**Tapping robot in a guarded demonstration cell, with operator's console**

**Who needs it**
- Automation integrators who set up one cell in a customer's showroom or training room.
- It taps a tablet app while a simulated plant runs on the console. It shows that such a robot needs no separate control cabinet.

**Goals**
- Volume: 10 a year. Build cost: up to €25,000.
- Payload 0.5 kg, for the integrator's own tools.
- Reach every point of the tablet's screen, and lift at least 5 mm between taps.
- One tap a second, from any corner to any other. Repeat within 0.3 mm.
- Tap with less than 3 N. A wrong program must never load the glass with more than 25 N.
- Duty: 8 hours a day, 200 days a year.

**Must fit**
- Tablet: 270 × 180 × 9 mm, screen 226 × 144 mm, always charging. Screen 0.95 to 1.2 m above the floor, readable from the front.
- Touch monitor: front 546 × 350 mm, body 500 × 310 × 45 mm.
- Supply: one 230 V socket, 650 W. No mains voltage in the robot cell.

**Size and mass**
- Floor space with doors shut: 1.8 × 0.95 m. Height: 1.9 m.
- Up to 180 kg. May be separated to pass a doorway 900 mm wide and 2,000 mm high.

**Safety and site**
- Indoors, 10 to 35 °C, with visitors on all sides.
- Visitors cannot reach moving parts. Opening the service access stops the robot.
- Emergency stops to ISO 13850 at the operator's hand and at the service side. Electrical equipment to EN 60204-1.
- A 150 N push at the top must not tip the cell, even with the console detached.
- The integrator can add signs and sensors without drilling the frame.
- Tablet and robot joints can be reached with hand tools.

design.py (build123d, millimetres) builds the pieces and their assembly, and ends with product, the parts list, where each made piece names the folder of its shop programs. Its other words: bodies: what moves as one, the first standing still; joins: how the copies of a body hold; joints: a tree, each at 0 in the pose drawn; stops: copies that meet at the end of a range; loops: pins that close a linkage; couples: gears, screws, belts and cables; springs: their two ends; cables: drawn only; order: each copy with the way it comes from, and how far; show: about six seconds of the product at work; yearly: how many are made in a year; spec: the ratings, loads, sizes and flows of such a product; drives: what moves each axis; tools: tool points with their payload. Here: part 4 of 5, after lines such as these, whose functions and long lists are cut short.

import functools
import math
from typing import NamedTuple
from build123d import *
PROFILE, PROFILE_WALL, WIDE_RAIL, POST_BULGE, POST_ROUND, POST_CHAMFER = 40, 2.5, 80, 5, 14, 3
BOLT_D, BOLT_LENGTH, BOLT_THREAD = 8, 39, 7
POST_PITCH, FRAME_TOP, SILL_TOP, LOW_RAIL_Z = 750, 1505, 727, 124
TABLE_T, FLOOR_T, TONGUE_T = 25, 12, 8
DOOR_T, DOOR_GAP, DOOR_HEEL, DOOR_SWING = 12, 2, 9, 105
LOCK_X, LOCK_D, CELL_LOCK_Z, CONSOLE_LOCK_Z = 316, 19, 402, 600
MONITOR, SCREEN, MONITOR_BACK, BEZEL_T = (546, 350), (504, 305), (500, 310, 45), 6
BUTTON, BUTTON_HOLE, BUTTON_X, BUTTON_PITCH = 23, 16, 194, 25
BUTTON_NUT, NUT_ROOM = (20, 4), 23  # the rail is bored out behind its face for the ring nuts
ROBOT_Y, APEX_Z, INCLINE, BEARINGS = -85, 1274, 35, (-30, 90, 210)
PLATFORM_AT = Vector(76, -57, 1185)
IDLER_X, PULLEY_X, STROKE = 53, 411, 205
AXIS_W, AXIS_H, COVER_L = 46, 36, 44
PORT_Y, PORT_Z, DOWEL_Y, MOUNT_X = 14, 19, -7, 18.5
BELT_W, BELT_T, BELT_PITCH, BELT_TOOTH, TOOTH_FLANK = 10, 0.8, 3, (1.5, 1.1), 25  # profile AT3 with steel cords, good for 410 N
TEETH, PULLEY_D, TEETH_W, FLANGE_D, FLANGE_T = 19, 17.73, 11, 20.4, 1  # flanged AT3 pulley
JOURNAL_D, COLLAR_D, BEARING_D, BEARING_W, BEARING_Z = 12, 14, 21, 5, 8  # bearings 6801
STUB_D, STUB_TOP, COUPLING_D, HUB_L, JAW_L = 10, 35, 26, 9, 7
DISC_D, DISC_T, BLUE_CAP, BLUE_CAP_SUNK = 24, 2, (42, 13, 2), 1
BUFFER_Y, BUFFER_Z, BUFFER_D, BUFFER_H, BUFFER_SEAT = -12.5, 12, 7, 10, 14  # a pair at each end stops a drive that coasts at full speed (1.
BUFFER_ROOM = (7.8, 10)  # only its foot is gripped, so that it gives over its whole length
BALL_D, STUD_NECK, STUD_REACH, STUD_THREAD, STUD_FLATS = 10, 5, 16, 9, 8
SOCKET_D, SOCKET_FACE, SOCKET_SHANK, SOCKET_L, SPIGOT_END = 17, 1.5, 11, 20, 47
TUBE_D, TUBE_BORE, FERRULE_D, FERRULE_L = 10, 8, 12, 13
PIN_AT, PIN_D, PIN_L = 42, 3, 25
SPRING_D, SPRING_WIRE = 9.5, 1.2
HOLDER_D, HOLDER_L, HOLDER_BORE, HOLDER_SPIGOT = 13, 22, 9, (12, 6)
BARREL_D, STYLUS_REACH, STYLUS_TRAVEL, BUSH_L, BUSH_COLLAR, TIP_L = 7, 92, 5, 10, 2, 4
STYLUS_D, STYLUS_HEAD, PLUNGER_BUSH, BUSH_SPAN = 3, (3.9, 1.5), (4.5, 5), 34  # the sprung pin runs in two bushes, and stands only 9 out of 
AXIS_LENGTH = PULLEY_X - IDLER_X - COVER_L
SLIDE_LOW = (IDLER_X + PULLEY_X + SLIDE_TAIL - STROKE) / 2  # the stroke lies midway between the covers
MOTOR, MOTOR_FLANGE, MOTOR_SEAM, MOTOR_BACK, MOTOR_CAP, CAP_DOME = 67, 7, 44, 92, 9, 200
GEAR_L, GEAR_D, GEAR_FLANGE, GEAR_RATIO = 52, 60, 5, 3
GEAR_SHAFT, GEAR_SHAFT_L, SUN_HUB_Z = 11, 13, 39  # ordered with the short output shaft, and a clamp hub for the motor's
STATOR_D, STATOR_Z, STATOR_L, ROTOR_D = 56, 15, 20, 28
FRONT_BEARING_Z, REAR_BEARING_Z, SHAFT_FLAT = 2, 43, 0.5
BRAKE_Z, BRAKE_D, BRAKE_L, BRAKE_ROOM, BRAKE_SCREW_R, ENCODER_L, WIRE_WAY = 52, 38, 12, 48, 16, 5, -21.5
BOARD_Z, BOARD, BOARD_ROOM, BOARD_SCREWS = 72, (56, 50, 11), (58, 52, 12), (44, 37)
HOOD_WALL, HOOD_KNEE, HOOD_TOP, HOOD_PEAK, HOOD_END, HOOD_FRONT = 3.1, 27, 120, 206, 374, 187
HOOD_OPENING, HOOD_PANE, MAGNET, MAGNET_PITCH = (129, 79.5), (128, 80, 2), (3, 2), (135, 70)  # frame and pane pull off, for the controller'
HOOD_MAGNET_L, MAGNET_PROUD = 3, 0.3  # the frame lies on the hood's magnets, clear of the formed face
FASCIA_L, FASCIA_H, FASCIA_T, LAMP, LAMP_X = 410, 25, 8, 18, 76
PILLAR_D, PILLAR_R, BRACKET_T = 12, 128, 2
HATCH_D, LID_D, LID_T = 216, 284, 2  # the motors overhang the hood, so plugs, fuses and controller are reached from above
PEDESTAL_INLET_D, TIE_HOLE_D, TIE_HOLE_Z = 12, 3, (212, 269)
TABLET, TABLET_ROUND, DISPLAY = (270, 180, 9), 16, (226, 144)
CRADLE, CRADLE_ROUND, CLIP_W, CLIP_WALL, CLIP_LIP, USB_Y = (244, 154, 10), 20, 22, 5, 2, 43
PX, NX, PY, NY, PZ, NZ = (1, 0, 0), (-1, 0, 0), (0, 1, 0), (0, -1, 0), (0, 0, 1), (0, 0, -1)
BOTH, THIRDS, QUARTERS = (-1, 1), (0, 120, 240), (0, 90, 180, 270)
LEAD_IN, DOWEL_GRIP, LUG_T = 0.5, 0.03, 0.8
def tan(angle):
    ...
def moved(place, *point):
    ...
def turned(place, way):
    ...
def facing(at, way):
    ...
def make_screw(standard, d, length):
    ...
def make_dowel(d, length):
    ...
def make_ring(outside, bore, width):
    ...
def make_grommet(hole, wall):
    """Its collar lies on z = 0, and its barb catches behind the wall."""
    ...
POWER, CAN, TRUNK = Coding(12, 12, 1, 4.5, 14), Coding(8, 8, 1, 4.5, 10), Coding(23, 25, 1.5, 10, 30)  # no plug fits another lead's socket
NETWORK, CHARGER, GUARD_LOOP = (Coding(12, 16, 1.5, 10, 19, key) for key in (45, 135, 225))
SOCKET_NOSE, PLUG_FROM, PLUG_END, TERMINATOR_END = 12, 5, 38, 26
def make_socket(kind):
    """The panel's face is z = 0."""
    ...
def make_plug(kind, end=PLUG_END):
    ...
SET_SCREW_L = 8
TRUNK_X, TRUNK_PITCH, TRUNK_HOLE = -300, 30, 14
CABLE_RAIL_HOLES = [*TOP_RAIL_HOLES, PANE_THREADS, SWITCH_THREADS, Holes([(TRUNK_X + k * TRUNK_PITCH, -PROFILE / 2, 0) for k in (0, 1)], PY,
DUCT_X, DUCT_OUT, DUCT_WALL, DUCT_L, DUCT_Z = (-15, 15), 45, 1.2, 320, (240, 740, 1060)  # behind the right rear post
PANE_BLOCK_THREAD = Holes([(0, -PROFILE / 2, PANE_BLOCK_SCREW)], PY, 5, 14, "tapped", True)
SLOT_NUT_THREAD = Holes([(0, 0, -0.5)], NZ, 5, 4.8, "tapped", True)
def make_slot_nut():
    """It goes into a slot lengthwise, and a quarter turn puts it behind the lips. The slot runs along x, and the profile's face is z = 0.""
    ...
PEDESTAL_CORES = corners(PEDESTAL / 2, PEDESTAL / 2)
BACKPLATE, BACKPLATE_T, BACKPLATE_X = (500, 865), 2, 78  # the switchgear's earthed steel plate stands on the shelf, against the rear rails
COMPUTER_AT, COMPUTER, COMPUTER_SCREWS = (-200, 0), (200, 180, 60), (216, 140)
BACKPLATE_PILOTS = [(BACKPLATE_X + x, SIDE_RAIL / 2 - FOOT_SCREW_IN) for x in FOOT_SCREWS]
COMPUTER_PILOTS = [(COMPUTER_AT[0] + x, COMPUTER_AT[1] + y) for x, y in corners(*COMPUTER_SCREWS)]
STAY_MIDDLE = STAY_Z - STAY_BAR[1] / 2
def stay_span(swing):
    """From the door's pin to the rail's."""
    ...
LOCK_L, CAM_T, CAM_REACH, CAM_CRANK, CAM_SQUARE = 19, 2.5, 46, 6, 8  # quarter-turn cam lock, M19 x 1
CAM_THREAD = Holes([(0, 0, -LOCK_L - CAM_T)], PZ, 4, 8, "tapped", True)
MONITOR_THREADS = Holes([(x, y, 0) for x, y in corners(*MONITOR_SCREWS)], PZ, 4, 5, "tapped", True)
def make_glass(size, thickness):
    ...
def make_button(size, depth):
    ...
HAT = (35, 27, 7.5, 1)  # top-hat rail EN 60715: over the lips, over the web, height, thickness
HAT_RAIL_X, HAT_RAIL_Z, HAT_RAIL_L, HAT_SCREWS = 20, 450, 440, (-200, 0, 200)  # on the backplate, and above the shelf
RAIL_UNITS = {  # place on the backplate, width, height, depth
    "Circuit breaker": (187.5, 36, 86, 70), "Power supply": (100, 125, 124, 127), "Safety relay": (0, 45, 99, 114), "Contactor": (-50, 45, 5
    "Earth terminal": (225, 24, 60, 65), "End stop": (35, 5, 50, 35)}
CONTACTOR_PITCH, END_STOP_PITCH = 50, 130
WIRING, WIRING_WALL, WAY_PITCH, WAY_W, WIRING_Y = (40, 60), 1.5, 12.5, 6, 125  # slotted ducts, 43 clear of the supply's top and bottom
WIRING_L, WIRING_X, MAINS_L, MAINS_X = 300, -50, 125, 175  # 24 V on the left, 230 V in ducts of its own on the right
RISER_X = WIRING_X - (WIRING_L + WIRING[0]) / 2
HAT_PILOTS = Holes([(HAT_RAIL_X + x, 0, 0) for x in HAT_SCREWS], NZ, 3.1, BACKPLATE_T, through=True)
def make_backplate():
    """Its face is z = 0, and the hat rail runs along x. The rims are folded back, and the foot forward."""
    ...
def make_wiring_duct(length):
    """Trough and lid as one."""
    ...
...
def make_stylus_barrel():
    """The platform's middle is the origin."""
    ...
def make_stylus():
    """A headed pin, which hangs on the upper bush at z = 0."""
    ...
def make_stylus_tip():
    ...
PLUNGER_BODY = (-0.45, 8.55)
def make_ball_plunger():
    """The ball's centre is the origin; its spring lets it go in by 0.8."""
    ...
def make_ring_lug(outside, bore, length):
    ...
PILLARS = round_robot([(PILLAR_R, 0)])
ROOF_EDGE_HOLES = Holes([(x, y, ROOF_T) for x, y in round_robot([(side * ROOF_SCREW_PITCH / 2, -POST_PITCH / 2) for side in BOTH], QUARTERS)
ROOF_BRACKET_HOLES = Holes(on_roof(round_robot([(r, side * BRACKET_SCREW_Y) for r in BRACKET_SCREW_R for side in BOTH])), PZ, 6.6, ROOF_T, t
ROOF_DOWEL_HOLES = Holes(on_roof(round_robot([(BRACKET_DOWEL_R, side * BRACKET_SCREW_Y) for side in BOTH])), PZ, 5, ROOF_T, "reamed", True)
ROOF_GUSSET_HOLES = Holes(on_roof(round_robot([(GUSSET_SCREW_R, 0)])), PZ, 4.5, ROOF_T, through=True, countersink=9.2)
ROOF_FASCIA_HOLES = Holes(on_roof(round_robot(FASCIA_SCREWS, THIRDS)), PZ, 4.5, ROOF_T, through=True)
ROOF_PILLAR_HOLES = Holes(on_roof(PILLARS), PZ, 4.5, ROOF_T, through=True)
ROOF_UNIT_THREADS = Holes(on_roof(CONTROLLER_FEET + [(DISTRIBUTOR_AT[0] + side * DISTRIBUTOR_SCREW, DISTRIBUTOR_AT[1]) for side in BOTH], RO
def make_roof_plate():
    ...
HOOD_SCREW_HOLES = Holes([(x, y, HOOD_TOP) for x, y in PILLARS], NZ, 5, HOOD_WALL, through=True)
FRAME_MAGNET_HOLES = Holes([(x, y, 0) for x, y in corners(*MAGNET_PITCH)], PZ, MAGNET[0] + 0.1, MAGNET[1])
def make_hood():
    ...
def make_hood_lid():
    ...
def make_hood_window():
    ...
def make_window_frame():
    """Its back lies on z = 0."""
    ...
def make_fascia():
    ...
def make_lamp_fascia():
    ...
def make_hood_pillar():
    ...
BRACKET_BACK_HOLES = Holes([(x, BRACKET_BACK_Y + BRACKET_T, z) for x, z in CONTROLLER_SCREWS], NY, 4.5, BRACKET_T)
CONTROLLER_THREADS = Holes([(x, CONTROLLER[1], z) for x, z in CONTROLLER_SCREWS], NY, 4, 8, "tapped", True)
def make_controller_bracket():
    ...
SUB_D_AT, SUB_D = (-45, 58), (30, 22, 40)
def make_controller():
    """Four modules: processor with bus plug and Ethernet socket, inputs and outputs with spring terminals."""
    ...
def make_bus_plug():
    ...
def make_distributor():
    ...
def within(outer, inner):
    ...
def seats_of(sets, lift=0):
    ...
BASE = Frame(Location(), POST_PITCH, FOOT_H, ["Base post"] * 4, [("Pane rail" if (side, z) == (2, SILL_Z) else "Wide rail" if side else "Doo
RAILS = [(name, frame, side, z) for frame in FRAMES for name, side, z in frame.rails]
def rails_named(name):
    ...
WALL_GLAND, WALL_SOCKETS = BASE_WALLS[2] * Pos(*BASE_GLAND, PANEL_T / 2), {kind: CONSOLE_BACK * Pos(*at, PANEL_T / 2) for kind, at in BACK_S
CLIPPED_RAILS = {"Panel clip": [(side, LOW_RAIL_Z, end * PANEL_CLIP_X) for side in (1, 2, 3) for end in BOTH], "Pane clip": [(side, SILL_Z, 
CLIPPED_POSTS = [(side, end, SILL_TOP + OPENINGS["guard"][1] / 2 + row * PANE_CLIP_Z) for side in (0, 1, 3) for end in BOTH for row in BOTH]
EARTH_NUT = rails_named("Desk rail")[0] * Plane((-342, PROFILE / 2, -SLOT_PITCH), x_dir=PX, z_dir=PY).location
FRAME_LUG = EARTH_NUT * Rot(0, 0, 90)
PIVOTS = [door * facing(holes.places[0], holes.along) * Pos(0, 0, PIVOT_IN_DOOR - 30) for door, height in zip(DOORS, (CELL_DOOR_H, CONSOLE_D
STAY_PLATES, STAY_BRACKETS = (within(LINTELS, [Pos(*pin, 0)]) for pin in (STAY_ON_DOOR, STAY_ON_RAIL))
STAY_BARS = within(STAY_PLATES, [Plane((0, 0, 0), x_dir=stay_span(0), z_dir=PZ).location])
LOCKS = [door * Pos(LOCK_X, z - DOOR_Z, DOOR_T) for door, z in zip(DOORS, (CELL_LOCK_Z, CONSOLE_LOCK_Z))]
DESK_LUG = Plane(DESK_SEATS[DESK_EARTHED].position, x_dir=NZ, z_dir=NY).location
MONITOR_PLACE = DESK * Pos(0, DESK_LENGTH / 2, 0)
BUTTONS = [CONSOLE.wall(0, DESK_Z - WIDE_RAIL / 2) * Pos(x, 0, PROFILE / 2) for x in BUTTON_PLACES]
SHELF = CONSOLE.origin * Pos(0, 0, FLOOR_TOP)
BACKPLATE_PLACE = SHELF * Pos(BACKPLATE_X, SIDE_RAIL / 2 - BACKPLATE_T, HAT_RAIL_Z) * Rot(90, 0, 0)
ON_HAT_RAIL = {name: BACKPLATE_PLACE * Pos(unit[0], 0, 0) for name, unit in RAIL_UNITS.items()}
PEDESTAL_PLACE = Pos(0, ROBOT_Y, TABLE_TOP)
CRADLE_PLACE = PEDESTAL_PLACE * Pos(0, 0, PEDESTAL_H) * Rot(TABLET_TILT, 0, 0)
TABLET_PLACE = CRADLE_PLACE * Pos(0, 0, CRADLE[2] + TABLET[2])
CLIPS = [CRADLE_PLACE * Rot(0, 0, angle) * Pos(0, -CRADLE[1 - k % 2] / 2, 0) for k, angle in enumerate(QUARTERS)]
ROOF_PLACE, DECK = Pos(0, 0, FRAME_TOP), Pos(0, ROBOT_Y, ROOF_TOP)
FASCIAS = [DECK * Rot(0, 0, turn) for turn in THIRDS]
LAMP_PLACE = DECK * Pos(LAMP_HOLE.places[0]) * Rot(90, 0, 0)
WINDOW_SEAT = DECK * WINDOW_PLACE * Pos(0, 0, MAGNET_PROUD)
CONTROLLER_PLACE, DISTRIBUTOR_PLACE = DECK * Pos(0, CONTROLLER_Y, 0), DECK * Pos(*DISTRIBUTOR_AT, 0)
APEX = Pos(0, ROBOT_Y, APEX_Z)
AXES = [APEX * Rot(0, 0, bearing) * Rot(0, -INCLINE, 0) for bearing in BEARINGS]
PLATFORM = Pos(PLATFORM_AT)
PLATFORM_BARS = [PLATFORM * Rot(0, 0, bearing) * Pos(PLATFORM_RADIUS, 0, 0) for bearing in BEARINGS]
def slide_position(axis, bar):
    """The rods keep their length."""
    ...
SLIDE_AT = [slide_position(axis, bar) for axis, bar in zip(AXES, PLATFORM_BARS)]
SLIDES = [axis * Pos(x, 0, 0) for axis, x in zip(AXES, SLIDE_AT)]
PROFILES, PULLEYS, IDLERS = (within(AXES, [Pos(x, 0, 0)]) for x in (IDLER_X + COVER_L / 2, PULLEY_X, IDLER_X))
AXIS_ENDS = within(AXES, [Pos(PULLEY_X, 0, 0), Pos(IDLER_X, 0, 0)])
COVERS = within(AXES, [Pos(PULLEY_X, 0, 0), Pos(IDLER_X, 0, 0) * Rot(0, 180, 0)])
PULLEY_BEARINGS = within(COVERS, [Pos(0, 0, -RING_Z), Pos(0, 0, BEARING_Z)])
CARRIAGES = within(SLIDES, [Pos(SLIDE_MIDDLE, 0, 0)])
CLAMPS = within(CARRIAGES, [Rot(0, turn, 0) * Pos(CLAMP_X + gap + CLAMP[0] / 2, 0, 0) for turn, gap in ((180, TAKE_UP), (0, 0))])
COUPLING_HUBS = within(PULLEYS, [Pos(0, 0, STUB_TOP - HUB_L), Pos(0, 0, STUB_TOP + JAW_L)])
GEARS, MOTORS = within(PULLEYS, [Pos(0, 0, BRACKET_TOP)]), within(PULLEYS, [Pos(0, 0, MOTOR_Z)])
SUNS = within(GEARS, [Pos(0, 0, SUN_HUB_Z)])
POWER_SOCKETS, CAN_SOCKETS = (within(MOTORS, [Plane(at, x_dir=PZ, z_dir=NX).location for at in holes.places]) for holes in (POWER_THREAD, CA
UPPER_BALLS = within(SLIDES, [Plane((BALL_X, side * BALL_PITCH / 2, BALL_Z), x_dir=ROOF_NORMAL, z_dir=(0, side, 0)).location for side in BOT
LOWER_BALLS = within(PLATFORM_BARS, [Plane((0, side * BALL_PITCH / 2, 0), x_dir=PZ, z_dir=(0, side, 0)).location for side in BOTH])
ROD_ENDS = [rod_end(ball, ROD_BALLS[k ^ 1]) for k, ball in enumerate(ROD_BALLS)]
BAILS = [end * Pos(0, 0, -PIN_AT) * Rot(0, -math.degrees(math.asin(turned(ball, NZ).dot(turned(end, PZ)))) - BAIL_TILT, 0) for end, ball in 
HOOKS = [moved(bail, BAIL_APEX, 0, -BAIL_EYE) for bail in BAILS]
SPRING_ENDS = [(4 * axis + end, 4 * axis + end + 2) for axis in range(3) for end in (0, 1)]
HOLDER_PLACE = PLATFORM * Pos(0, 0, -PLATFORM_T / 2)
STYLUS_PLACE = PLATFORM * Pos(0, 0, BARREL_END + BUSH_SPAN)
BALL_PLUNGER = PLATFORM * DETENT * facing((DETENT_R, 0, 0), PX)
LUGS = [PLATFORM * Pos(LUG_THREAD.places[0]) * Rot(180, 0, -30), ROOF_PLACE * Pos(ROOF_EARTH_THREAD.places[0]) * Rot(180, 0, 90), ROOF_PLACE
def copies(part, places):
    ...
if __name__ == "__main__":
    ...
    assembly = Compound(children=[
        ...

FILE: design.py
        *copies(make_plug(TRUNK), [WALL_SOCKETS[TRUNK]]),  # Trunk plug
        *copies(make_socket(NETWORK), [WALL_SOCKETS[NETWORK]]),  # Network socket
        *copies(make_plug(NETWORK), [WALL_SOCKETS[NETWORK]]),  # Network plug
        *copies(make_socket(CHARGER), [WALL_SOCKETS[CHARGER]]),  # Charger socket
        *copies(make_plug(CHARGER), [WALL_SOCKETS[CHARGER]]),  # Charger plug
        *copies(make_socket(GUARD_LOOP), [WALL_SOCKETS[GUARD_LOOP]]),  # Guard socket
        *copies(make_plug(GUARD_LOOP), [WALL_SOCKETS[GUARD_LOOP]]),  # Guard plug
        *copies(make_grommet(TRUNK_HOLE, PROFILE), within(rails_named("Cable rail"), [facing(at, PY) for at in CABLE_RAIL_HOLES[-1].places])),  # Rail grommet
        *copies(make_grommet(PEDESTAL_INLET_D, PROFILE_WALL), [PEDESTAL_PLACE * facing(PEDESTAL_HOLES[2].places[0], PX)]),  # Pedestal grommet
        *copies(make_backplate(), [BACKPLATE_PLACE]),  # Backplate
        *copies(make_screw("WOOD", 4, 12), [SHELF * Pos(x, y, t + 1.75) for pilots, t in ((BACKPLATE_PILOTS, BACKPLATE_T), (COMPUTER_PILOTS, HAT[3])) for x, y in pilots]),  # Shelf screw
        *copies(make_hat_rail(), [BACKPLATE_PLACE * Pos(HAT_RAIL_X, 0, 0)]),  # Hat rail
        *copies(make_screw("TAPPING", 3.9, 9.5), within([BACKPLATE_PLACE], HAT_PILOTS.seats(HAT[3]))),  # Hat screw
        *copies(make_wiring_duct(WIRING_L), within([BACKPLATE_PLACE], [*[Pos(WIRING_X, side * WIRING_Y, 0) for side in BOTH], Pos(RISER_X, 0, 0) * Rot(0, 0, 90)])),  # Wiring duct
        *copies(make_wiring_duct(MAINS_L), [BACKPLATE_PLACE * Pos(MAINS_X, side * WIRING_Y, 0) for side in BOTH]),  # Mains duct
        *copies(make_rail_unit("Earth terminal"), [ON_HAT_RAIL["Earth terminal"]]),  # Earth terminal
        *copies(make_rail_unit("Circuit breaker"), [ON_HAT_RAIL["Circuit breaker"]]),  # Circuit breaker
        *copies(make_rail_unit("Power supply"), [ON_HAT_RAIL["Power supply"]]),  # Power supply
        *copies(make_rail_unit("Safety relay"), [ON_HAT_RAIL["Safety relay"]]),  # Safety relay
        *copies(make_rail_unit("Contactor"), [ON_HAT_RAIL["Contactor"] * Pos(-k * CONTACTOR_PITCH, 0, 0) for k in (0, 1)]),  # Contactor
        *copies(make_rail_unit("Terminal block"), [ON_HAT_RAIL["Terminal block"]]),  # Terminal block
        *copies(make_rail_unit("End stop"), [ON_HAT_RAIL["End stop"] * Pos(k * END_STOP_PITCH, 0, 0) for k in (0, 1)]),  # End stop
        *copies(make_computer(), [SHELF * Pos(*COMPUTER_AT, 0)]),  # Computer
        *copies(make_pedestal(), [PEDESTAL_PLACE]),  # Pedestal
        *copies(make_ring(12, 6.4, 1.6), [PEDESTAL_PLACE * Pos(x, y, -TABLE_T - 1.6) for x, y in PEDESTAL_CORES]),  # Pedestal washer
        *copies(make_screw("ISO4762", 6, 40), [PEDESTAL_PLACE * facing((x, y, -TABLE_T - 1.6), NZ) for x, y in PEDESTAL_CORES]),  # Pedestal screw
        *copies(make_cradle(), [CRADLE_PLACE]),  # Cradle
        *copies(make_screw("ISO7380", 6, 16), within([CRADLE_PLACE], CRADLE_HOLES.seats())),  # Cradle screw
        *copies(make_tablet(), [TABLET_PLACE]),  # Tablet
        *copies(make_glass(DISPLAY, 1), [TABLET_PLACE]),  # Tablet screen
        *copies(make_usb_plug(), [TABLET_PLACE * Pos(-TABLET[0] / 2, USB_Y, -4)]),  # Charging plug
        *copies(make_tablet_clip(), CLIPS),  # Tablet clip
        *copies(make_screw("ISO4762", 4, 20), within(CLIPS, CLIP_HOLE.seats())),  # Clip screw
        *copies(make_roof_plate(), [ROOF_PLACE]),  # Roof plate
        *copies(make_screw("ISO10642", 6, 25), within([ROOF_PLACE], ROOF_EDGE_HOLES.seats(-0.08)[:8])),  # Roof screw
        *copies(make_screw("ISO10642", 6, 20), within([ROOF_PLACE], ROOF_EDGE_HOLES.seats(-0.08)[8:])),  # Corner screw
        *copies(make_hood(), [DECK]),  # Hood
        *copies(make_hood_window(), [WINDOW_SEAT * Pos(0, 0, -HOOD_PANE[2])]),  # Hood window
        *copies(make_window_frame(), [WINDOW_SEAT]),  # Window frame
        *copies(make_dowel(*MAGNET), [WINDOW_SEAT * Pos(at) for at in FRAME_MAGNET_HOLES.places]),  # Window magnet
        *copies(make_dowel(MAGNET[0], HOOD_MAGNET_L), [WINDOW_SEAT * Pos(x, y, -HOOD_MAGNET_L) for x, y, _ in FRAME_MAGNET_HOLES.places]),  # Hood magnet
        *copies(make_lamp_fascia(), FASCIAS[:1]),  # Lamp fascia
        *copies(make_fascia(), FASCIAS[1:]),  # Fascia
        *copies(make_button(LAMP, 24), [LAMP_PLACE]),  # Lamp
        *copies(make_glass((LAMP - 4,) * 2, 3), [LAMP_PLACE * Pos(0, 0, 5)]),  # Lamp lens
        *copies(make_hood_pillar(), [DECK * Pos(x, y, 0) for x, y in PILLARS]),  # Hood pillar
        *copies(make_screw("ISO4762", 4, 16), within([ROOF_PLACE], seats_of([ROOF_FASCIA_HOLES, ROOF_PILLAR_HOLES]))),  # Deck screw
        *copies(make_hood_lid(), [DECK * Pos(0, 0, HOOD_TOP)]),  # Hood lid
        *copies(make_screw("ISO7380", 4, 12), within([DECK], HOOD_SCREW_HOLES.seats(LID_T))),  # Hood screw
        *copies(make_controller_bracket(), [DECK]),  # Controller bracket
        *copies(make_controller(), [CONTROLLER_PLACE]),  # Controller
        *copies(make_bus_plug(), [CONTROLLER_PLACE * Pos(SUB_D_AT[0], 0, SUB_D_AT[1])]),  # Bus plug
        *copies(make_distributor(), [DISTRIBUTOR_PLACE]),  # Distributor
        *copies(make_screw("ISO7380", 4, 8), within([ROOF_PLACE], ROOF_UNIT_THREADS.seats(BRACKET_T)) + within([DECK], BRACKET_BACK_HOLES.seats())),  # Unit screw
        *copies(make_drive_bracket(), PULLEYS),  # Drive bracket
        *copies(make_screw("ISO4762", 6, 20), within([ROOF_PLACE], ROOF_BRACKET_HOLES.seats())),  # Bracket screw
        *copies(make_dowel(5, 16), [ROOF_PLACE * Pos(at) for at in ROOF_DOWEL_HOLES.places]),  # Bracket dowel
        *copies(make_gusset(), [DECK * Rot(0, 0, bearing) for bearing in BEARINGS]),  # Gusset
        *copies(make_screw("ISO10642", 4, 16), within([ROOF_PLACE], ROOF_GUSSET_HOLES.seats(-0.12))),  # Gusset screw
        *copies(make_gear_housing(), GEARS),  # Gear housing
        *copies(make_gear_carrier(), GEARS),  # Gear carrier
        *copies(make_gear_sun(), SUNS),  # Gear sun
        *copies(make_screw("ISO4762", 3, 10), within(SUNS, HUB_SCREW_HOLE.seats())),  # Sun screw
        *copies(make_gear_plug(), within(GEARS, GEAR_KEY_HOLE.seats(GEAR_PLUG_Y - GEAR_D / 2))),  # Gear plug
        *copies(make_screw("ISO4762", 5, 20), within(PULLEYS, GEAR_SCREW_HOLES.seats())),  # Gear screw
        *copies(make_screw("ISO4762", 4, 12), within(MOTORS, FLANGE_THREADS.seats(GEAR_FLANGE))),  # Flange screw
        *copies(make_motor_housing(), MOTORS),  # Motor housing
        *copies(make_electronics_housing(), MOTORS),  # Electronics housing
        *copies(make_motor_cap(), within(MOTORS, [Pos(0, 0, MOTOR_BACK)])),  # Motor cap
        *copies(make_screw("ISO4762", 4, 60), within(within(MOTORS, [Pos(0, 0, MOTOR_BACK)]), CAP_HOLES.seats())),  # Tie screw
        *copies(make_stator(), within(MOTORS, [Pos(0, 0, STATOR_Z)])),  # Stator
        *copies(make_ring(ROTOR_D, 10, STATOR_L), within(MOTORS, [Pos(0, 0, STATOR_Z)])),  # Rotor
        *copies(make_motor_shaft(), MOTORS),  # Motor shaft
        *copies(make_ring(12.5, 8, FRONT_SEAT[1]), within(MOTORS, [Pos(0, 0, FRONT_BEARING_Z)])),  # Front inner ring
        *copies(make_ring(FRONT_SEAT[0], 12.8, FRONT_SEAT[1]), within(MOTORS, [Pos(0, 0, FRONT_BEARING_Z)])),  # Front outer ring
        *copies(make_ring(10.6, 8, REAR_SEAT[1]), within(MOTORS, [Pos(0, 0, REAR_BEARING_Z)])),  # Rear inner ring
        *copies(make_ring(REAR_SEAT[0], 10.9, REAR_SEAT[1]), within(MOTORS, [Pos(0, 0, REAR_BEARING_Z)])),  # Rear outer ring
        *copies(make_brake(), within(MOTORS, [Pos(0, 0, BRAKE_Z)])),  # Brake
        *copies(make_brake_disc(), within(MOTORS, [Pos(0, 0, BRAKE_Z)])),  # Brake disc
        *copies(make_encoder(), within(MOTORS, [Pos(0, 0, BRAKE_Z + BRAKE_L)])),  # Encoder
        *copies(make_encoder_disc(), within(MOTORS, [Pos(0, 0, BRAKE_Z + BRAKE_L)])),  # Encoder disc
        *copies(make_screw("ISO4762", 3, 20), within(MOTORS, BRAKE_THREADS.seats(BRAKE_L))),  # Brake screw
        *copies(make_screw("ISO7380", 3, 10), within(MOTORS, ENCODER_THREADS.seats(BRAKE_Z + ENCODER_L))),  # Encoder screw
        *copies(make_driver_board(), within(MOTORS, [Pos(0, 0, BOARD_Z)])),  # Driver board
        *copies(make_screw("ISO7380", 3, 8), within(MOTORS, BOARD_THREADS.seats(BOARD_T))),  # Board screw
        *copies(make_socket(POWER), POWER_SOCKETS),  # Drive socket
        *copies(make_plug(POWER), POWER_SOCKETS),  # Drive plug
        *copies(make_socket(CAN), CAN_SOCKETS),  # CAN socket
        *copies(make_plug(CAN), CAN_SOCKETS[:1] + CAN_SOCKETS[2:]),  # CAN plug
        *copies(make_plug(CAN, TERMINATOR_END), CAN_SOCKETS[1:2]),  # CAN terminator
        *copies(make_coupling_hub(STUB_D, HUB_L, 45), COUPLING_HUBS[::2]),  # Pulley hub
        *copies(make_coupling_hub(GEAR_SHAFT, 0.5 - JAW_L, 135), COUPLING_HUBS[1::2]),  # Gear hub
        *copies(make_coupling_spider(), within(PULLEYS, [Pos(0, 0, STUB_TOP)])),  # Coupling spider
        *copies(make_screw("ISO4762", 3, 10), within(COUPLING_HUBS, HUB_SCREW_HOLE.seats())),  # Hub screw
        *copies(make_axis_profile(), PROFILES),  # Axis profile
        *copies(make_guide_rail(), PROFILES),  # Guide rail
        *copies(make_screw("ISO4762", 3, 6), within(PROFILES, GUIDE_HOLES.seats())),  # Guide screw
        *copies(make_end_cover(), COVERS),  # End cover
        *copies(make_screw("ISO4762", 3, 45), within(COVERS, COVER_SCREW_HOLES.seats())),  # Cover screw
        *copies(make_dowel(3, 10), within(COVERS, COVER_DOWEL_HOLES.seats(-5))),  # Cover dowel
        *copies(make_cover_cap(), within(COVERS, [Pos(0, BLUE_CAP_SUNK - AXIS_H / 2, 0) * Rot(90, 0, 0)])),  # Cover cap
        *copies(make_buffer(), within(COVERS, COVER_BUFFER_HOLES.seats(BUFFER_ROOM[1]))),  # Buffer
        *copies(make_sealing_disc(), within(AXIS_ENDS, [Pos(0, 0, -AXIS_W / 2)])),  # Sealing disc
        *copies(make_centring_ring(), within(AXIS_ENDS, [Pos(0, 0, AXIS_W / 2)])),  # Centring ring
        *copies(make_screw("ISO4762", 4, 55), within(AXIS_ENDS, [facing((side * MOUNT_X, 0, -AXIS_W / 2), NZ) for side in BOTH])),  # Mount screw
        *copies(make_retaining_ring(), within(COVERS, [Pos(0, 0, RING_Z)])),  # Retaining ring
        *copies(make_ring(14.9, JOURNAL_D, BEARING_W), PULLEY_BEARINGS),  # Pulley inner ring
        *copies(make_ring(BEARING_D, 15.2, BEARING_W), PULLEY_BEARINGS),  # Pulley outer ring
        *copies(make_drive_shaft(), COVERS[::2]),  # Drive shaft
        *copies(make_idler_shaft(), COVERS[1::2]),  # Idler shaft
        *copies(make_belt_pulley(), COVERS),  # Belt pulley
        *copies(make_belt(), within(AXES, [Pos((PULLEY_X + IDLER_X) / 2, 0, 0)])),  # Belt
        *copies(make_tip_hub(), [APEX]),  # Tip hub
        *copies(make_carriage(), CARRIAGES),  # Carriage
        *copies(make_slide(), SLIDES),  # Slide
        *copies(make_screw("ISO4762", 3, 16), within(SLIDES, CARRIAGE_SCREW_HOLES.seats())),  # Carriage screw
        *copies(make_belt_clamp(), CLAMPS),  # Belt clamp
        *copies(make_clamp_plate(), CLAMPS),  # Clamp plate
        *copies(make_screw("ISO4026", 2.5, 2.5), within(CLAMPS, CLAMP_THREADS.seats(PLATE_BACK + 2.5 - CLAMP_BASE))),  # Clamp set screw
        *copies(make_screw("ISO4762", 3, 25), within(CLAMPS, TENSION_HOLE.seats())),  # Tension screw
        *copies(make_yoke(), SLIDES),  # Yoke
        *copies(make_screw("ISO10642", 4, 16), within(SLIDES, YOKE_SCREW_HOLES.seats(-0.12))),  # Yoke screw
        *copies(make_dowel(3, 10), within(SLIDES, SLIDE_DOWEL_HOLES.seats(-5.3))),  # Yoke dowel
        *copies(make_ball_stud(), UPPER_BALLS + LOWER_BALLS),  # Ball stud
        *copies(make_rod_tube(), ROD_ENDS[::2]),  # Rod tube
        *copies(make_rod_socket(), ROD_ENDS),  # Rod socket
        *copies(make_socket_liner(), within(ROD_ENDS, [Rot(0, 90, 0)])),  # Socket liner
        *copies(make_ferrule(), within(ROD_ENDS, [Pos(0, 0, -SOCKET_L - FERRULE_L)])),  # Ferrule
        *copies(make_spring_pin(), within(ROD_ENDS, [Pos(0, 0, -PIN_AT) * Rot(-90, 0, 0)])),  # Spring pin
        *copies(make_bail(), BAILS),  # Bail
        *copies(make_ring(SPRING_D, SPRING_D - 2 * SPRING_WIRE, SPRING_L), [facing(HOOKS[a], HOOKS[b] - HOOKS[a]) for a, b in SPRING_ENDS]),  # Rod spring
        *copies(make_platform(), [PLATFORM]),  # Platform
        *copies(make_stylus_holder(), [HOLDER_PLACE]),  # Stylus holder
        *copies(make_stylus_bush(), [HOLDER_PLACE * Pos(0, 0, -HOLDER_L)]),  # Stylus bush
        *copies(make_stylus_barrel(), [PLATFORM]),  # Stylus barrel
        *copies(make_ball_plunger(), [BALL_PLUNGER]),  # Ball plunger
        *copies(make_ring(PLUNGER_BUSH[0] + 0.04, STYLUS_D + 0.05, PLUNGER_BUSH[1]), [STYLUS_PLACE * Pos(0, 0, -z) for z in (BUSH_SPAN, PLUNGER_BUSH[1])]),  # Barrel bush
        *copies(make_stylus(), [STYLUS_PLACE]),  # Stylus
        *copies(make_stylus_tip(), [STYLUS_PLACE * Pos(0, 0, STYLUS_END + TIP_SEAT)]),  # Stylus tip
        *copies(make_ring(STYLUS_SPRING_D, STYLUS_SPRING_D - 2 * STYLUS_WIRE, STYLUS_SPRING_L), [STYLUS_PLACE * Pos(0, 0, STYLUS_HEAD[1])]),  # Stylus spring
        *copies(make_ring_lug(6, 3.2, 11), LUGS),  # Earth lug

        *copies(make_ring_lug(8.1, 5.3, 12), [DESK_LUG]),  # Desk lug
        *copies(make_slot_nut(), [EARTH_NUT]),  # Earth nut
        *copies(make_ring_lug(13, 5.3, 16), [FRAME_LUG]),  # Frame lug
        *copies(make_screw("ISO7380", 5, 8), [FRAME_LUG * Pos(0, 0, LUG_T)]),  # Earth screw
        *copies(make_screw("ISO7380", 3, 6), within(LUGS, [Pos(0, 0, LUG_T)])),  # Lug screw
    ])


# ---------------------------------------------------------------- pieces

EXTRUDED, MILLED, BRIGHT, BLACK = "aluminium 6063-T6", "aluminium 6061-T6", "aluminium", "black anodised"
MADE = {
    (EXTRUDED, BRIGHT): "Base post, Upper post, Front post, Rear post, Wide rail, Side rail, Door rail, Pane rail, Desk rail, Button rail, Top rail, Cable rail, Slope rail, Axis profile",
    (EXTRUDED, BLACK): "Pedestal",
    (MILLED, BRIGHT): "End cover, Centring ring, Tip hub, Slide, Yoke, Gusset, Motor housing, Electronics housing, Motor cap, Ferrule, Platform, Stylus holder, Hood pillar, Link plate",
    (MILLED, BLACK): "Roof plate, Drive bracket, Fascia, Lamp fascia, Cradle, Rod socket, Joint plate",
    ("aluminium 7075-T6", BRIGHT): "Belt clamp",
    ("aluminium 5052-H32", BRIGHT): "Controller bracket",
    ("aluminium 5052-H32", "black paint"): "Desk top",
    ("galvanised steel DX51D", "zinc steel"): "Backplate",
    ("steel C45", "steel"): "Drive shaft, Idler shaft, Motor shaft",
    ("stainless steel 420", "stainless steel"): "Ball stud",
    ("stainless steel 303", "stainless steel"): "Spring pin, Stylus barrel",
    ("stainless steel 304", "stainless steel"): "Bail, Rod spring, Stylus, Stylus spring",
    ("acetal (POM)", "black plastic"): "Post cap",
    ("acetal (POM)", "#1e96dc plastic"): "Stylus bush",
    ("ABS", "#1e96dc plastic"): "Cover cap",
    ("ABS", "black plastic"): "Sealing disc",
    ("acetal (POM)", "white plastic"): "Socket liner",
    ("ABS", "white plastic"): "Base panel, Base back, Hood, Hood lid, Window frame",
    ("ABS V0", "white plastic"): "Console side, Stop side, Console back",
    ("PETG", "black plastic"): "Tablet clip",
    ("PC", "clear"): "Guard pane, Service pane, Door pane",
    ("acrylic", "clear"): "Hood window",
    ("MDF", "white paint"): "Cell door, Console door, Cell floor, Console shelf",
    ("MDF", "black paint"): "Table",
    ("FR4", "green plastic"): "Driver board",
}
STANDARD = {
    "ISO4026 M2.5x2.5": "Clamp set screw", "MAGNET 3x2": "Window magnet", "MAGNET 3x3": "Hood magnet",
    "ISO4762 M3x6": "Guide screw", "ISO4762 M3x10": "Hub screw, Sun screw", "ISO4762 M3x16": "Carriage screw", "ISO4762 M3x20": "Brake screw", "ISO4762 M3x25": "Tension screw", "ISO4762 M3x45": "Cover screw",
    "ISO4762 M4x12": "Flange screw", "ISO4762 M4x16": "Deck screw", "ISO4762 M4x20": "Clip screw", "ISO4762 M4x55": "Mount screw", "ISO4762 M4x60": "Tie screw",
    "ISO4762 M5x20": "Gear screw", "ISO4762 M6x20": "Bracket screw", "ISO4762 M6x40": "Pedestal screw",
    "ISO7380 M3x6": "Lug screw", "ISO7380 M3x8": "Board screw", "ISO7380 M3x10": "Encoder screw", "ISO7380 M4x6": "Cam screw, Monitor screw", "ISO7380 M4x8": "Unit screw", "ISO7380 M4x12": "Hood screw",
    "ISO7380 M4x30": "Switch screw", "ISO7380 M5x8": "Earth screw", "ISO7380 M5x10": "Slot screw", "ISO7380 M5x16": "Edge screw", "ISO7380 M5x20": "Desk screw", "ISO7380 M5x35": "Pane screw", "ISO7380 M6x16": "Cradle screw",
    "ISO10642 M4x16": "Gusset screw, Yoke screw", "ISO10642 M6x12": "Cap screw", "ISO10642 M6x20": "Corner screw", "ISO10642 M6x25": "Roof screw", "WOOD 4x12": "Shelf screw, Door screw", "WOOD 4x20": "Table screw", "TAPPING 3.9x9.5": "Hat screw",
    "ISO2338 3x10": "Cover dowel, Yoke dowel", "ISO2338 5x16": "Bracket dowel", "ISO2338 5x30": "Pivot pin", "ISO7089 M6": "Pedestal washer", "NYLON M5": "Pivot washer",
    "BEARING 6801": "Pulley inner ring, Pulley outer ring", "BEARING 608": "Front inner ring, Front outer ring", "BEARING 688": "Rear inner ring, Rear outer ring", "GLAND M16": "Cable gland",
}


def thread(male, d, pitch, start, end):
    return [{"male": male, "d": d, "pitch": pitch, "from": [0, 0, start], "to": [0, 0, end]}]


def bought(name, material, finish, grams, **more):
    return {"bought": name, "material": material, "finish": finish, "grams": grams, **more}


def connector(lead, kind, name, grams):
    return {f"{lead} socket": bought(f"panel socket with leads, {name}", "brass", "nickel", grams, threads=thread(True, kind.mount, kind.pitch, 0, -kind.tail) + thread(True, kind.d, 1, PLUG_FROM, SOCKET_NOSE)),
            f"{lead} plug": bought(f"cable plug, {name}", "PA6", "black plastic", grams, threads=thread(False, kind.d, 1, PLUG_FROM, SOCKET_NOSE))}


GASKET, GEARBOX, GUIDE, LOCK = "U-section panel gasket for slot 8 and 4 mm panels", "planetary gearbox, size 60, 3:1, clamp hub 8, short output shaft 11 x 13", f"miniature ball guide, wide size 9, {AXIS_LENGTH - 2} long, with carriage", "quarter-turn cam lock M19x1 with lockable knob and detent"
FRAMELESS, BRAKE, ENCODER = "frameless brushless motor 56 x 20, 24 V 120 W, 0.37 Nm", "spring-applied holding brake with centring spigot, 24 V 6 W, 0.5 Nm", "absolute multiturn kit encoder in an aluminium carrier, 12 bit, SPI, 5 V"
PANEL_MONITOR, TOUCH_TABLET, PUSH, SIGNAL = "panel monitor 22 inch with capacitive touch screen on USB, 24 V 25 W", "tablet computer 10 inch", "illuminated push button 16 mm, square, 24 V", "indicator lamp 16 mm, square, blue LED 24 V 0.5 W"
STAY = f"riveted slotted door stay, {stay_span(DOOR_SWING).length:.0f} between its pins when open, with door plate and frame bracket"
UNITS = {
    "Connector bolt": bought("profile connector bolt 8 x 39, M6", "steel", "zinc steel", 15, threads=thread(True, 6, 1, 0, -BOLT_THREAD)),
    "Connector set screw": bought("cone-point set screw ISO 4027 M5x8", "steel", "blackened steel", 0.8, threads=thread(True, 5, 0.8, 0, 2 - SET_SCREW_L)),
    "Foot": bought("low levelling foot M6", "steel", "zinc steel", 18, threads=thread(True, 6, 1, 0, 12)),
    **{name: bought(f"{GASKET}, {length} m", "rubber EPDM", "light grey rubber", 55 * length) for name, length in (("Base gasket", 2.5), ("Guard gasket", 3), ("Side gasket", 2.4), ("Back gasket", 3.2))},
    "Slot nut": bought("hammer nut M5 for slot 8", "steel", "zinc steel", 3, threads=SLOT_NUT_THREAD.threads()),
    "Earth nut": bought("serrated earthing hammer nut M5 for slot 8", "steel", "zinc steel", 3, threads=SLOT_NUT_THREAD.threads()),
    "Panel clip": bought("panel clamp for slot 8, 18 high", "PA6", "light grey plastic", 2),
    "Pane clip": bought("panel clamp for slot 8, flush", "PA6", "light grey plastic", 0.6),
    "Table angle": bought("angle bracket 30 x 30 x 20", "steel", "zinc steel", 25),
    "Cable duct": bought("self-adhesive cable duct 30 x 20 with lid, 320 long", "PVC", "light grey plastic", 55),
    "Stay plate": bought(STAY, "steel", "zinc steel", 85),
    "Stay bar": bought(STAY, "steel", "zinc steel", 120),
    "Stay bracket": bought(STAY, "steel", "zinc steel", 52),
    "Pane block": bought("panel mounting block M5 for slot 8", "aluminium", "aluminium", 16, threads=PANE_BLOCK_THREAD.threads()),
    "Guard switch": bought("coded magnetic safety switch 36 x 26 x 13, two break contacts, surely on within 8 and off beyond 18, 24 V", "PA6", "red plastic", 25),
    "Switch magnet": bought("coded magnet 36 x 26 x 13 for the safety switch", "PA6", "red plastic", 20),
    "Door buffer": bought("door stop for slot 8", "rubber EPDM", "light grey rubber", 5),
    "Lock barrel": bought(LOCK, "zinc", "chrome", 30, threads=thread(True, LOCK_D, 1, 0, 0.2 - LOCK_L)),
    "Lock plug": bought(LOCK, "zinc", "chrome", 40, threads=CAM_THREAD.threads()),
    "Lock nut": bought("lock nut M19x1", "steel", "zinc steel", 5, threads=thread(False, LOCK_D, 1, 0, 4)),
    "Lock cam": bought("cranked lock cam 46, square 8", "steel", "zinc steel", 17),
    "Monitor": bought(PANEL_MONITOR, "aluminium", "black paint", 4200, threads=MONITOR_THREADS.threads()),
    "Monitor screen": bought(PANEL_MONITOR, "glass", "#c5d2de plastic", 750),
    "Push button": bought(PUSH, "PC", "black plastic", 12, threads=thread(True, BUTTON_HOLE, 1, 0, -14)),
    "Ring nut": bought("slotted ring nut M16x1", "PA6", "black plastic", 1, threads=thread(False, BUTTON_HOLE, 1, 0, BUTTON_NUT[1])),
    "Button lens": bought(PUSH, "PC", "white plastic", 1),
    "Stop button": bought("emergency stop button 22 mm, two break contacts, 24 V", "PA6", "red plastic", 50, threads=thread(True, 22, 1, 0, -14)),
    "Stop button nut": bought("ring nut M22x1", "PA6", "black plastic", 2, threads=thread(False, 22, 1, 0, 6)),
    "Mains inlet": bought("snap-in mains inlet C14 with two-pole switch and fuse, 230 V 10 A", "PA6", "black plastic", 30),
    "Trunk gland": bought("cable gland M20x1.5, for 7 to 13", "PA6", "grey plastic", 9, threads=thread(True, 20, 1.5, 0, -8)),
    "Gland nut": bought("gland lock nut M16x1.5", "brass", "nickel", 3, threads=thread(False, 16, 1.5, 0, 3)),
    "Trunk nut": bought("gland lock nut M25x1.5", "brass", "nickel", 9, threads=thread(False, TRUNK.mount, TRUNK.pitch, 0, 4)),
    **connector("Trunk", TRUNK, "M23, six poles, 24 V 30 A", 60),
    **connector("Network", NETWORK, "M12 D-coded, Ethernet", 14),
    **connector("Charger", CHARGER, "M12 B-coded, five poles, 5 V 4 A", 14),
    **connector("Guard", GUARD_LOOP, "M12 A-coded, eight poles, 24 V 2 A", 14),
    "Rail grommet": bought("push-in cable grommet 14 x 12 for a 40 mm profile", "rubber EPDM", "light grey rubber", 2),
    "Pedestal grommet": bought("push-in cable grommet 12 x 10 for a 2.5 mm wall", "rubber EPDM", "black rubber", 0.5),
    "Hat rail": bought("top-hat rail EN 60715, 35 x 7.5", "steel", "zinc steel", 155),
    **{name: bought(f"self-adhesive slotted wiring duct {WIRING[0]} x {WIRING[1]} with lid, {length} long", "PVC", "grey plastic", round(0.33 * length)) for name, length in (("Wiring duct", WIRING_L), ("Mains duct", MAINS_L))},
    "Earth terminal": bought("clip-on protective earth terminal, five ways of 6 mm2, its foot bonded to the rail", "PA6", "green plastic", 70),
    "Circuit breaker": bought("clip-on circuit breaker, two poles, 230 V 10 A", "PA6", "light grey plastic", 230),
    "Power supply": bought("clip-on power supply 230 V to 24 V 40 A, 960 W", "aluminium", "aluminium", 1900),
    "Safety relay": bought("clip-on safety relay, two channels, with instant contacts and contacts delayed by 0.1 s, 24 V", "PA6", "yellow plastic", 320),
    "Contactor": bought("clip-on contactor 32 A, coil 24 V", "PA6", "grey plastic", 290),
    "Terminal block": bought("clip-on fuse terminal block: fused ways of 20 A, 6 A, 2 A and 1 A, and 0 V", "PA6", "grey plastic", 190),
    "End stop": bought("clip-on end stop with clamping screw", "PA6", "grey plastic", 12),
    "Computer": bought("fanless industrial computer with digital inputs, 24 V 40 W", "aluminium", "dark grey paint", 2300),
    "Tablet": bought(TOUCH_TABLET, "PC", "black plastic", 520),
    "Tablet screen": bought(TOUCH_TABLET, "glass", "#4f86d6 plastic", 80),
    "Charging plug": bought("USB plug of the charging lead, 5 V", "PVC", "black plastic", 3),
    "Lamp": bought(SIGNAL, "PC", "#2a3cd0 plastic", 8, threads=thread(True, BUTTON_HOLE, 1, 0, -14)),
    "Lamp lens": bought(SIGNAL, "PC", "#cfdcff plastic", 1),
    "Controller": bought("modular motion controller terminal with CANopen and Ethernet, IP65, 24 V 10 W", "PA6", "light grey plastic", 850, threads=CONTROLLER_THREADS.threads()),
    "Bus plug": bought("sealed sub-D bus plug with 120 ohm terminator", "PA6", "black plastic", 30),
    "Distributor": bought("fused 24 V distributor with 4 mm2 terminals: three drive ways of 10 A with logic and brake feed, and a controller way, with braking clamp", "PA6", "grey plastic", 160),
    "Gear housing": bought(GEARBOX, "aluminium", "aluminium", 560, threads=GEAR_THREADS.threads()),
    "Gear carrier": bought(GEARBOX, "steel", "steel", 150),
    "Gear sun": bought(GEARBOX, "steel", "steel", 70, threads=HUB_THREAD.threads()),
    "Gear plug": bought("sealing plug 6", "rubber NBR", "black rubber", 0.2),
    "Stator": bought(FRAMELESS, "steel", "copper", 260),
    "Rotor": bought(FRAMELESS, "steel", "blackened steel", 80),
    "Brake": bought(BRAKE, "steel", "blackened steel", 85, threads=ENCODER_THREADS.threads()),
    "Brake disc": bought(BRAKE, "steel", "steel", 10),
    "Encoder": bought(ENCODER, "aluminium", "black anodised", 14),
    "Encoder disc": bought(ENCODER, "steel", "steel", 4),
    **connector("Drive", POWER, "M12 L-coded, four poles, 24 V 16 A", 12),
    **connector("CAN", CAN, "M8, five poles, CANopen to CiA 303-1", 6),
    "CAN terminator": bought("terminating plug M8, 120 ohms", "PA6", "black plastic", 4, threads=thread(False, CAN.d, 1, PLUG_FROM, SOCKET_NOSE)),
    "Pulley hub": bought("jaw coupling clamp hub 26, bore 10", "aluminium", "aluminium", 13, threads=HUB_THREAD.threads()),
    "Gear hub": bought("jaw coupling clamp hub 26, bore 11", "aluminium", "aluminium", 13, threads=HUB_THREAD.threads()),
    "Coupling spider": bought("jaw coupling spider 26, 98 Shore A", "TPU", "red plastic", 3),
    "Guide rail": bought(GUIDE, "steel", "steel", 283),
    "Carriage": bought(GUIDE, "steel", "steel", 40, threads=CARRIAGE_THREADS.threads()),
    "Buffer": bought(f"push-in cellular polyurethane buffer {BUFFER_D} x {BUFFER_SEAT + BUFFER_H}, 650 kg/m3, 16 N/mm", "TPU", "black rubber", 0.6),
    "Retaining ring": bought("retaining ring DIN 472, 21 x 1", "spring steel", "blackened steel", 0.9, flexible=True),
    "Belt": bought("toothed belt 10 AT3, polyurethane with steel cords, cut to length", "TPU", "black rubber", 16),
    "Belt pulley": bought("toothed pulley AT3, 19 teeth, for a 10 mm belt, two flanges, bore 12 H7", "aluminium", "aluminium", 4),
    "Clamp plate": bought("toothed clamp plate 10 AT3, seven teeth, with heel", "aluminium", "aluminium", 1),
    "Rod tube": bought("carbon-fibre tube 10 x 8 x 250, cross drilled", "carbon fibre", "#26282a plastic", 11),  # stock tube, cut and drilled by its supplier
    "Stylus tip": bought("conductive silicone stylus tip", "silicone", "dark grey rubber", 0.2),
    "Barrel bush": bought("polymer plain bush 3 x 4.5 x 5", "acetal (POM)", "dark grey plastic", 0.1),
    "Ball plunger": bought("spring plunger screw M4x9 with ball, 8.5 to 14 N", "stainless steel 304", "stainless steel", 0.6, threads=thread(True, 4, 0.7, *PLUNGER_BODY)),
    "Frame lug": bought("serrated ring terminal M5, 13 across", "copper", "tin", 1.2),
    "Desk lug": bought("serrated ring terminal M5", "copper", "tin", 0.6),
    "Earth lug": bought("ring terminal M3", "copper", "tin", 0.4),
}
PIECES = {
    **{name: {"folder": name.lower().replace(" ", "_"), "material": material, "finish": finish} for (material, finish), names in MADE.items() for name in names.split(", ")},
    **{name: {"bought": size} for size, names in STANDARD.items() for name in names.split(", ")},
    **UNITS,
}
PIECES["Ball stud"]["threads"] = thread(True, 5, 0.8, -STUD_REACH - 1.6, -STUD_REACH - STUD_THREAD)
PIECES["Yoke"]["threads"] = [one for holes in YOKE_STUD_THREADS for one in holes.threads()]
PIECES["Platform"]["threads"] = [one for holes in (*PLATFORM_THREADS, DETENT_HOLES[1]) for one in holes.threads()]
PIECES["Stylus holder"]["threads"] = BUSH_THREAD.threads()
PIECES["Stylus bush"]["threads"] = thread(True, BUSH_THREAD.d, BUSH_THREAD.pitch, BUSH_RELIEF, BUSH_L)


def of(names, index=0, each=1):
    """The copies of these pieces that belong to the index-th axis, rod or door."""
    return [f"{name}-{index * each + k + 1}" for name in names.split(", ") for k in range(each)]


def one(name, index=0):
    return f"{name}-{index + 1}"


def pairs(first, second, how, count, each=1):
    """Joins: each copies of the first piece to every copy of the second."""
    return [[one(first, k), one(second, k // each), how] for k in range(count)]


def rail_copy(k):
    return one(RAILS[k][0], sum(rail[0] == RAILS[k][0] for rail in RAILS[:k]))


def base_rail(side, z):
    return rail_copy(next(k for k, rail in enumerate(RAILS) if rail[1] is BASE and rail[2:] == (side, z)))


# ---------------------------------------------------------------- bodies and joins

RODS = [f"rod {axis + 1}{side}" for axis in range(3) for side in "ab"]
DOOR_NAMES = ("cell", "console")
PULLEY_SHAFTS = [shaft for i in range(3) for shaft in of("Drive shaft, Idler shaft", i)]
BODIES = {"frame": ["Base post-1"]}
for i in range(3):
    BODIES[f"slide {i + 1}"] = of("Carriage, Slide, Yoke", i) + of("Carriage screw, Clamp set screw", i, 4) + of("Belt clamp, Clamp plate, Tension screw, Yoke screw, Yoke dowel, Ball stud", i, 2)
    BODIES[f"pulley {i + 1}"] = of("Drive shaft, Pulley hub, Gear hub, Coupling spider, Gear carrier", i) + of("Belt pulley", 2 * i) + of("Hub screw", i, 2) + of("Pulley inner ring", 2 * i, 2)
    BODIES[f"idler {i + 1}"] = of("Idler shaft", i) + of("Belt pulley", 2 * i + 1) + of("Pulley inner ring", 2 * i + 1, 2)
    BODIES[f"rotor {i + 1}"] = of("Motor shaft, Rotor, Front inner ring, Rear inner ring, Brake disc, Encoder disc, Gear sun, Sun screw", i)
for i, rod in enumerate(RODS):
    BODIES[rod] = of("Rod tube", i) + of("Rod socket, Socket liner, Ferrule, Spring pin, Bail", i, 2)
BODIES["platform"] = of("Platform, Stylus holder, Stylus bush, Stylus barrel, Ball plunger, Earth lug, Lug screw") + of("Barrel bush", 0, 2) + of("Ball stud", 1, 6)
BODIES["stylus"] = of("Stylus, Stylus tip")
for i, (door, leaf) in enumerate(zip(DOOR_NAMES, ("Cell door, Door pane", "Console door"))):
    BODIES[f"{door} door"] = of(leaf) + of("Pivot pin", i, 2) + of("Lock barrel, Lock nut, Stay plate", i) + of("Door screw", i, 4)
    BODIES[f"{door} stay"] = of("Stay bar", i)
    BODIES[f"{door} lock"] = of("Lock plug, Lock cam, Cam screw", i)

# Screws on drives, axes, slides and platform, and the ball studs go in with medium thread locker; the motors' seams get liquid gasket, and the stylus' detent gets grease
JOINS = [
    *pairs("Pivot pin", "Cell door", "glue", 2, 2), *[[pin, "Console door-1", "glue"] for pin in of("Pivot pin", 1, 2)],
    ["Door pane-1", "Cell door-1", "glue"], ["Switch magnet-1", "Service pane-1", "glue"], ["Hood window-1", "Window frame-1", "glue"],
    *pairs("Hood magnet", "Hood", "glue", 4, 4), *pairs("Window magnet", "Window frame", "glue", 4, 4), *pairs("Window magnet", "Hood magnet", "magnet", 4),
    *[[one("Cable duct", k), "Base post-3" if z < SILL_TOP else "Upper post-3", "glue"] for k, z in enumerate(DUCT_Z)],
    *[[one(name, k), base_rail(side, z), "snap"] for name, places in CLIPPED_RAILS.items() for k, (side, z, _) in enumerate(places)],
    *[[one("Pane clip", k), one("Upper post", (side + (end > 0)) % 4), "snap"] for k, (side, end, _) in enumerate(CLIPPED_POSTS, len(CLIPPED_RAILS["Pane clip"]))],
    *pairs("Wiring duct", "Backplate", "glue", 3, 3), *pairs("Mains duct", "Backplate", "glue", 2, 2),
    ["Door buffer-1", "Door rail-1", "snap"], ["Door buffer-2", "Door rail-3", "snap"], ["Monitor screen-1", "Monitor-1", "glue"],
    ["Mains inlet-1", "Console back-1", "snap"], *pairs("Rail grommet", "Cable rail", "snap", 2, 2), ["Pedestal grommet-1", "Pedestal-1", "snap"],
    ["Charging plug-1", "Tablet-1", "press"], ["Bus plug-1", "Controller-1", "press"],  # held by the socket's latch springs and by two jack screws
    *[[unit, "Hat rail-1", "clamp"] for unit in of("Circuit breaker, Power supply, Safety relay, Terminal block, Earth terminal") + of("Contactor, End stop", 0, 2)],
    *pairs("Bracket dowel", "Drive bracket", "press", 6, 2),
    *pairs("Stator", "Motor housing", "glue", 3), *pairs("Rotor", "Motor shaft", "glue", 3),
    *pairs("Front inner ring", "Motor shaft", "press", 3), *pairs("Rear inner ring", "Motor shaft", "press", 3), *pairs("Front outer ring", "Motor housing", "glue", 3),
    *pairs("Rear outer ring", "Electronics housing", "glue", 3), *pairs("Yoke dowel", "Slide", "press", 6, 2),
    *pairs("Pulley hub", "Drive shaft", "clamp", 3), *pairs("Gear hub", "Gear carrier", "clamp", 3), *pairs("Gear sun", "Motor shaft", "clamp", 3), *pairs("Gear plug", "Gear housing", "press", 3),
    *pairs("Brake disc", "Motor shaft", "glue", 3), *pairs("Encoder disc", "Motor shaft", "glue", 3),  # the hubs are clocked by the flat, and bonded with retaining compound
    *[join for part in ("Cover cap", "Sealing disc") for join in pairs(part, "End cover", "glue", 6)], *pairs("Buffer", "End cover", "press", 12, 2), *pairs("Retaining ring", "End cover", "snap", 6),
    *[[part, shaft, "press"] for k, shaft in enumerate(PULLEY_SHAFTS) for part in of("Belt pulley", k) + of("Pulley inner ring", k, 2)],
    *[join for part in ("Rod socket", "Ferrule", "Spring pin") for join in pairs(part, "Rod tube", "glue", 12, 2)],
    *pairs("Socket liner", "Rod socket", "press", 12), *pairs("Bail", "Spring pin", "linked", 12),
    ["Stylus holder-1", "Platform-1", "press"], *pairs("Barrel bush", "Stylus barrel", "press", 2, 2), ["Stylus tip-1", "Stylus-1", "press"],
]

# ---------------------------------------------------------------- motion

BELT_LEAD, BALL_SWING = TEETH * BELT_PITCH, 35
MOTOR_TORQUE, MOTOR_PEAK, MOTOR_RPM, EFFICIENCY = 0.37, 0.85, 3100, 0.94
BELT_PULL = 130  # the boards' limit of 8 A holds the pull under the belt's preload, so that no strand goes slack
FORCE_PER_NM = GEAR_RATIO * EFFICIENCY * 2000 * math.pi / BELT_LEAD
STAY_SWING = round(DOOR_SWING + stay_span(0).get_angle(stay_span(DOOR_SWING)), 1)


def joint(name, kind, on, place, way=PZ, **more):
    return {"name": name, "type": kind, "on": on, "moves": name, "at": place.position, "axis": turned(place, way), **more}


# The controller keeps the platform within 140 of the centre line, where the rods lean 29 degrees at most; it knows each slide's place from the absolute encoder, and slows it toward either end of its range; past the range the board drives no further
JOINTS = [
    *[joint(f"slide {i + 1}", "slide", "frame", SLIDES[i], PX, range=[round(SLIDE_LOW - SLIDE_AT[i], 1), round(SLIDE_LOW + STROKE - SLIDE_AT[i], 1)]) for i in range(3)],
    *[joint(f"{name} {i + 1}", "hinge", "frame", places[i]) for i in range(3) for name, places in (("pulley", PULLEYS), ("idler", IDLERS), ("rotor", MOTORS))],
    *[joint(rod, "ball", f"slide {k // 2 + 1}", UPPER_BALLS[k], range=[-BALL_SWING, BALL_SWING]) for k, rod in enumerate(RODS)],
    joint("platform", "ball", RODS[0], LOWER_BALLS[0], range=[-BALL_SWING, BALL_SWING]),
    joint("stylus", "slide", "platform", STYLUS_PLACE, range=[0, STYLUS_TRAVEL]),
    *[joint(f"{door} door", "hinge", "frame", PIVOTS[2 * i], NZ, range=[0, DOOR_SWING], after={f"{door} lock": 90}, holds_by="hand") for i, door in enumerate(DOOR_NAMES)],
    *[joint(f"{door} lock", "hinge", f"{door} door", LOCKS[i], range=[0, 90], holds_by=of("Lock plug, Lock barrel", i)) for i, door in enumerate(DOOR_NAMES)],
    *[joint(f"{door} stay", "hinge", f"{door} door", STAY_BARS[i] * Pos(0, 0, STAY_MIDDLE), range=[0, STAY_SWING], after={f"{door} lock": 90}) for i, door in enumerate(DOOR_NAMES)],
]
STOPS = [
    {"joint": "stylus", "at": 0, "between": ["Stylus-1", "Barrel bush-2"]}, {"joint": "stylus", "at": STYLUS_TRAVEL, "between": ["Stylus tip-1", "Stylus barrel-1"]},
    *[{"joint": f"{door} door", "at": 0, "between": of(f"{door.capitalize()} door") + of("Door buffer", i)} for i, door in enumerate(DOOR_NAMES)],
    *[{"joint": f"{door} door", "at": DOOR_SWING, "between": of("Stay bar, Stay bracket", i)} for i, door in enumerate(DOOR_NAMES)],
]
LOOPS = [*[{"type": "ball", "between": [RODS[k], "platform"], "at": LOWER_BALLS[k].position, "axis": turned(LOWER_BALLS[k], PZ)} for k in range(1, 6)],
         *[{"type": "slot", "between": [f"{door} stay", "frame"], "at": moved(STAY_BRACKETS[i], 0, 0, STAY_MIDDLE), "axis": PZ, "along": turned(STAY_BARS[i], PX)} for i, door in enumerate(DOOR_NAMES)]]
COUPLES = [couple for i in range(3) for couple in (
    {"follows": f"pulley {i + 1}", "drive": f"slide {i + 1}", "ratio": 360 / BELT_LEAD, "between": [one("Belt pulley", 2 * i), one("Belt clamp", 2 * i + 1)], "belt": one("Belt", i)},
    {"follows": f"idler {i + 1}", "drive": f"pulley {i + 1}", "between": of("Belt pulley", i, 2)[::-1], "belt": one("Belt", i)},
    {"follows": f"rotor {i + 1}", "drive": f"pulley {i + 1}", "ratio": GEAR_RATIO, "between": of("Gear sun, Gear carrier", i), "unit": True})]
DRIVES = [{"joint": f"slide {i + 1}", "by": of("Stator, Rotor", i), "rated": round(MOTOR_TORQUE * FORCE_PER_NM), "peak": min(BELT_PULL, round(MOTOR_PEAK * FORCE_PER_NM)),
           "speed": round(MOTOR_RPM / 60 / GEAR_RATIO * BELT_LEAD), "brake": True} for i in range(3)]
SPRINGS = [*[{"copy": one("Rod spring", k), "from": [RODS[a // 2], HOOKS[a]], "to": [RODS[b // 2], HOOKS[b]]} for k, (a, b) in enumerate(SPRING_ENDS)],
           {"copy": "Stylus spring-1", "from": ["stylus", moved(STYLUS_PLACE, 0, 0, STYLUS_HEAD[1])], "to": ["platform", moved(STYLUS_PLACE, 0, 0, STYLUS_HEAD[1] + STYLUS_SPRING_L)]}]


def reach(x, y, lift, seconds):
    """Brings the stylus over a point of the tablet; below the glass it gives way."""
    shift = Pos(moved(TABLET_PLACE, x, y, 0) + Vector(0, 0, STYLUS_REACH + lift) - PLATFORM_AT)
    slides = {f"slide {i + 1}": round(slide_position(AXES[i], shift * PLATFORM_BARS[i]) - SLIDE_AT[i], 1) for i in range(3)}
    return {"move": {**slides, "stylus": max(0, 0.3 - lift)}, "seconds": seconds}


TAPS = [(105, 64, 28), (-105, -64, 7), (-105, 64, 28), (105, -64, 7)]  # place on the screen, and lift
SHOW = [*[step for x, y, lift in TAPS for step in (reach(x, y, lift, 0.45), reach(x, y, 0.3, 0.2), reach(x, y, -1.7, 0.1), reach(x, y, 0.3, 0.1), reach(x, y, lift, 0.2), reach(0, 0, 40, 0.45))],
        {"move": {f"slide {i + 1}": 0 for i in range(3)}, "seconds": 0.5}]

# ---------------------------------------------------------------- cables


def cable(d, finish, points, place=Location(), bodies=()):
    """Straight runs between the points, joined by bends of more than three diameters. Points past the list of bodies are on the frame."""
    points = [moved(place, *point) for point in points]
    bodies = [*bodies, *["frame"] * len(points)]
    ways = [(b - a).normalized() for a, b in zip(points, points[1:])]
    through = [[bodies[0], points[0], ways[0]]]
    for k, (before, after) in enumerate(zip(ways, ways[1:]), 1):
        setback = 3.3 * d * tan(before.get_angle(after) / 2)
        through += [[bodies[k], points[k] - before * setback, before], [bodies[k], points[k] + after * setback, after]]
    return {"d": d, "finish": f"{finish} rubber", "through": [*through, [bodies[len(points) - 1], points[-1], ways[-1]]]}


def above(point, z):
    return Vector(*tuple(point)[:2], z)


TOP, BOTTOM = 1, -1
FIRST_LEVEL, LEVEL_PITCH, UNDER_DUCTS, OVER_DUCTS = 10.5, 5.5, -260, 200  # in a duct each wire keeps to a level of its own


def terminal(name, way, side, level):
    """On the top or the bottom of a unit on the hat rail, in line with a slot of the duct."""
    x, _, height, _ = RAIL_UNITS[name]
    return Vector(x + way * WAY_PITCH, side * height / 2, FIRST_LEVEL + level * LEVEL_PITCH)


def along_duct(start, x):
    return [(at, math.copysign(WIRING_Y, start.Y), start.Z) for at in (start.X, x)] if x != start.X else []


def jumper(d, finish, side, level, *ends):
    start, end = (terminal(name, way, side, level) for name, way in ends)
    return cable(d, finish, [start, *along_duct(start, end.X), end], BACKPLATE_PLACE)


def downward(d, finish, start, x, end):
    """From a terminal along its duct, down at x, and into a socket."""
    end = moved(BACKPLATE_PLACE.inverse(), *end)
    return cable(d, finish, [start, *along_duct(start, x), (x, UNDER_DUCTS, start.Z), (end.X, end.Y + 40, start.Z), (end.X, end.Y, start.Z), end], BACKPLATE_PLACE)


def upward(d, finish, start, points):
    return cable(d, finish, [moved(BACKPLATE_PLACE, *start), moved(BACKPLATE_PLACE, start.X, OVER_DUCTS, start.Z), *points])


def computer_port(x):
    return moved(SHELF, COMPUTER_AT[0] + x, COMPUTER_AT[1] + COMPUTER[1] / 2, 25)


def desk_lead(d, finish, x, level, points):
    """From the computer up through the upright duct."""
    port, lane, z = moved(BACKPLATE_PLACE.inverse(), *computer_port(x)), RISER_X - 12, FIRST_LEVEL + level * LEVEL_PITCH
    run = [port, above(port, 68), (port.X, UNDER_DUCTS + 10, 68), (lane, -WIRING_L / 2 - 15, z), (lane, OVER_DUCTS, z)]
    return cable(d, finish, [*[moved(BACKPLATE_PLACE, *point) for point in run], *points])


def to_monitor(x):
    return [moved(MONITOR_PLACE, x, 60, z) for z in (-100, -MONITOR_BACK[2])]


def to_button(k):
    """Under the monitor, and over the door's stay."""
    return [moved(BUTTONS[k], 0, 0, z) for z in (-260, -34)]
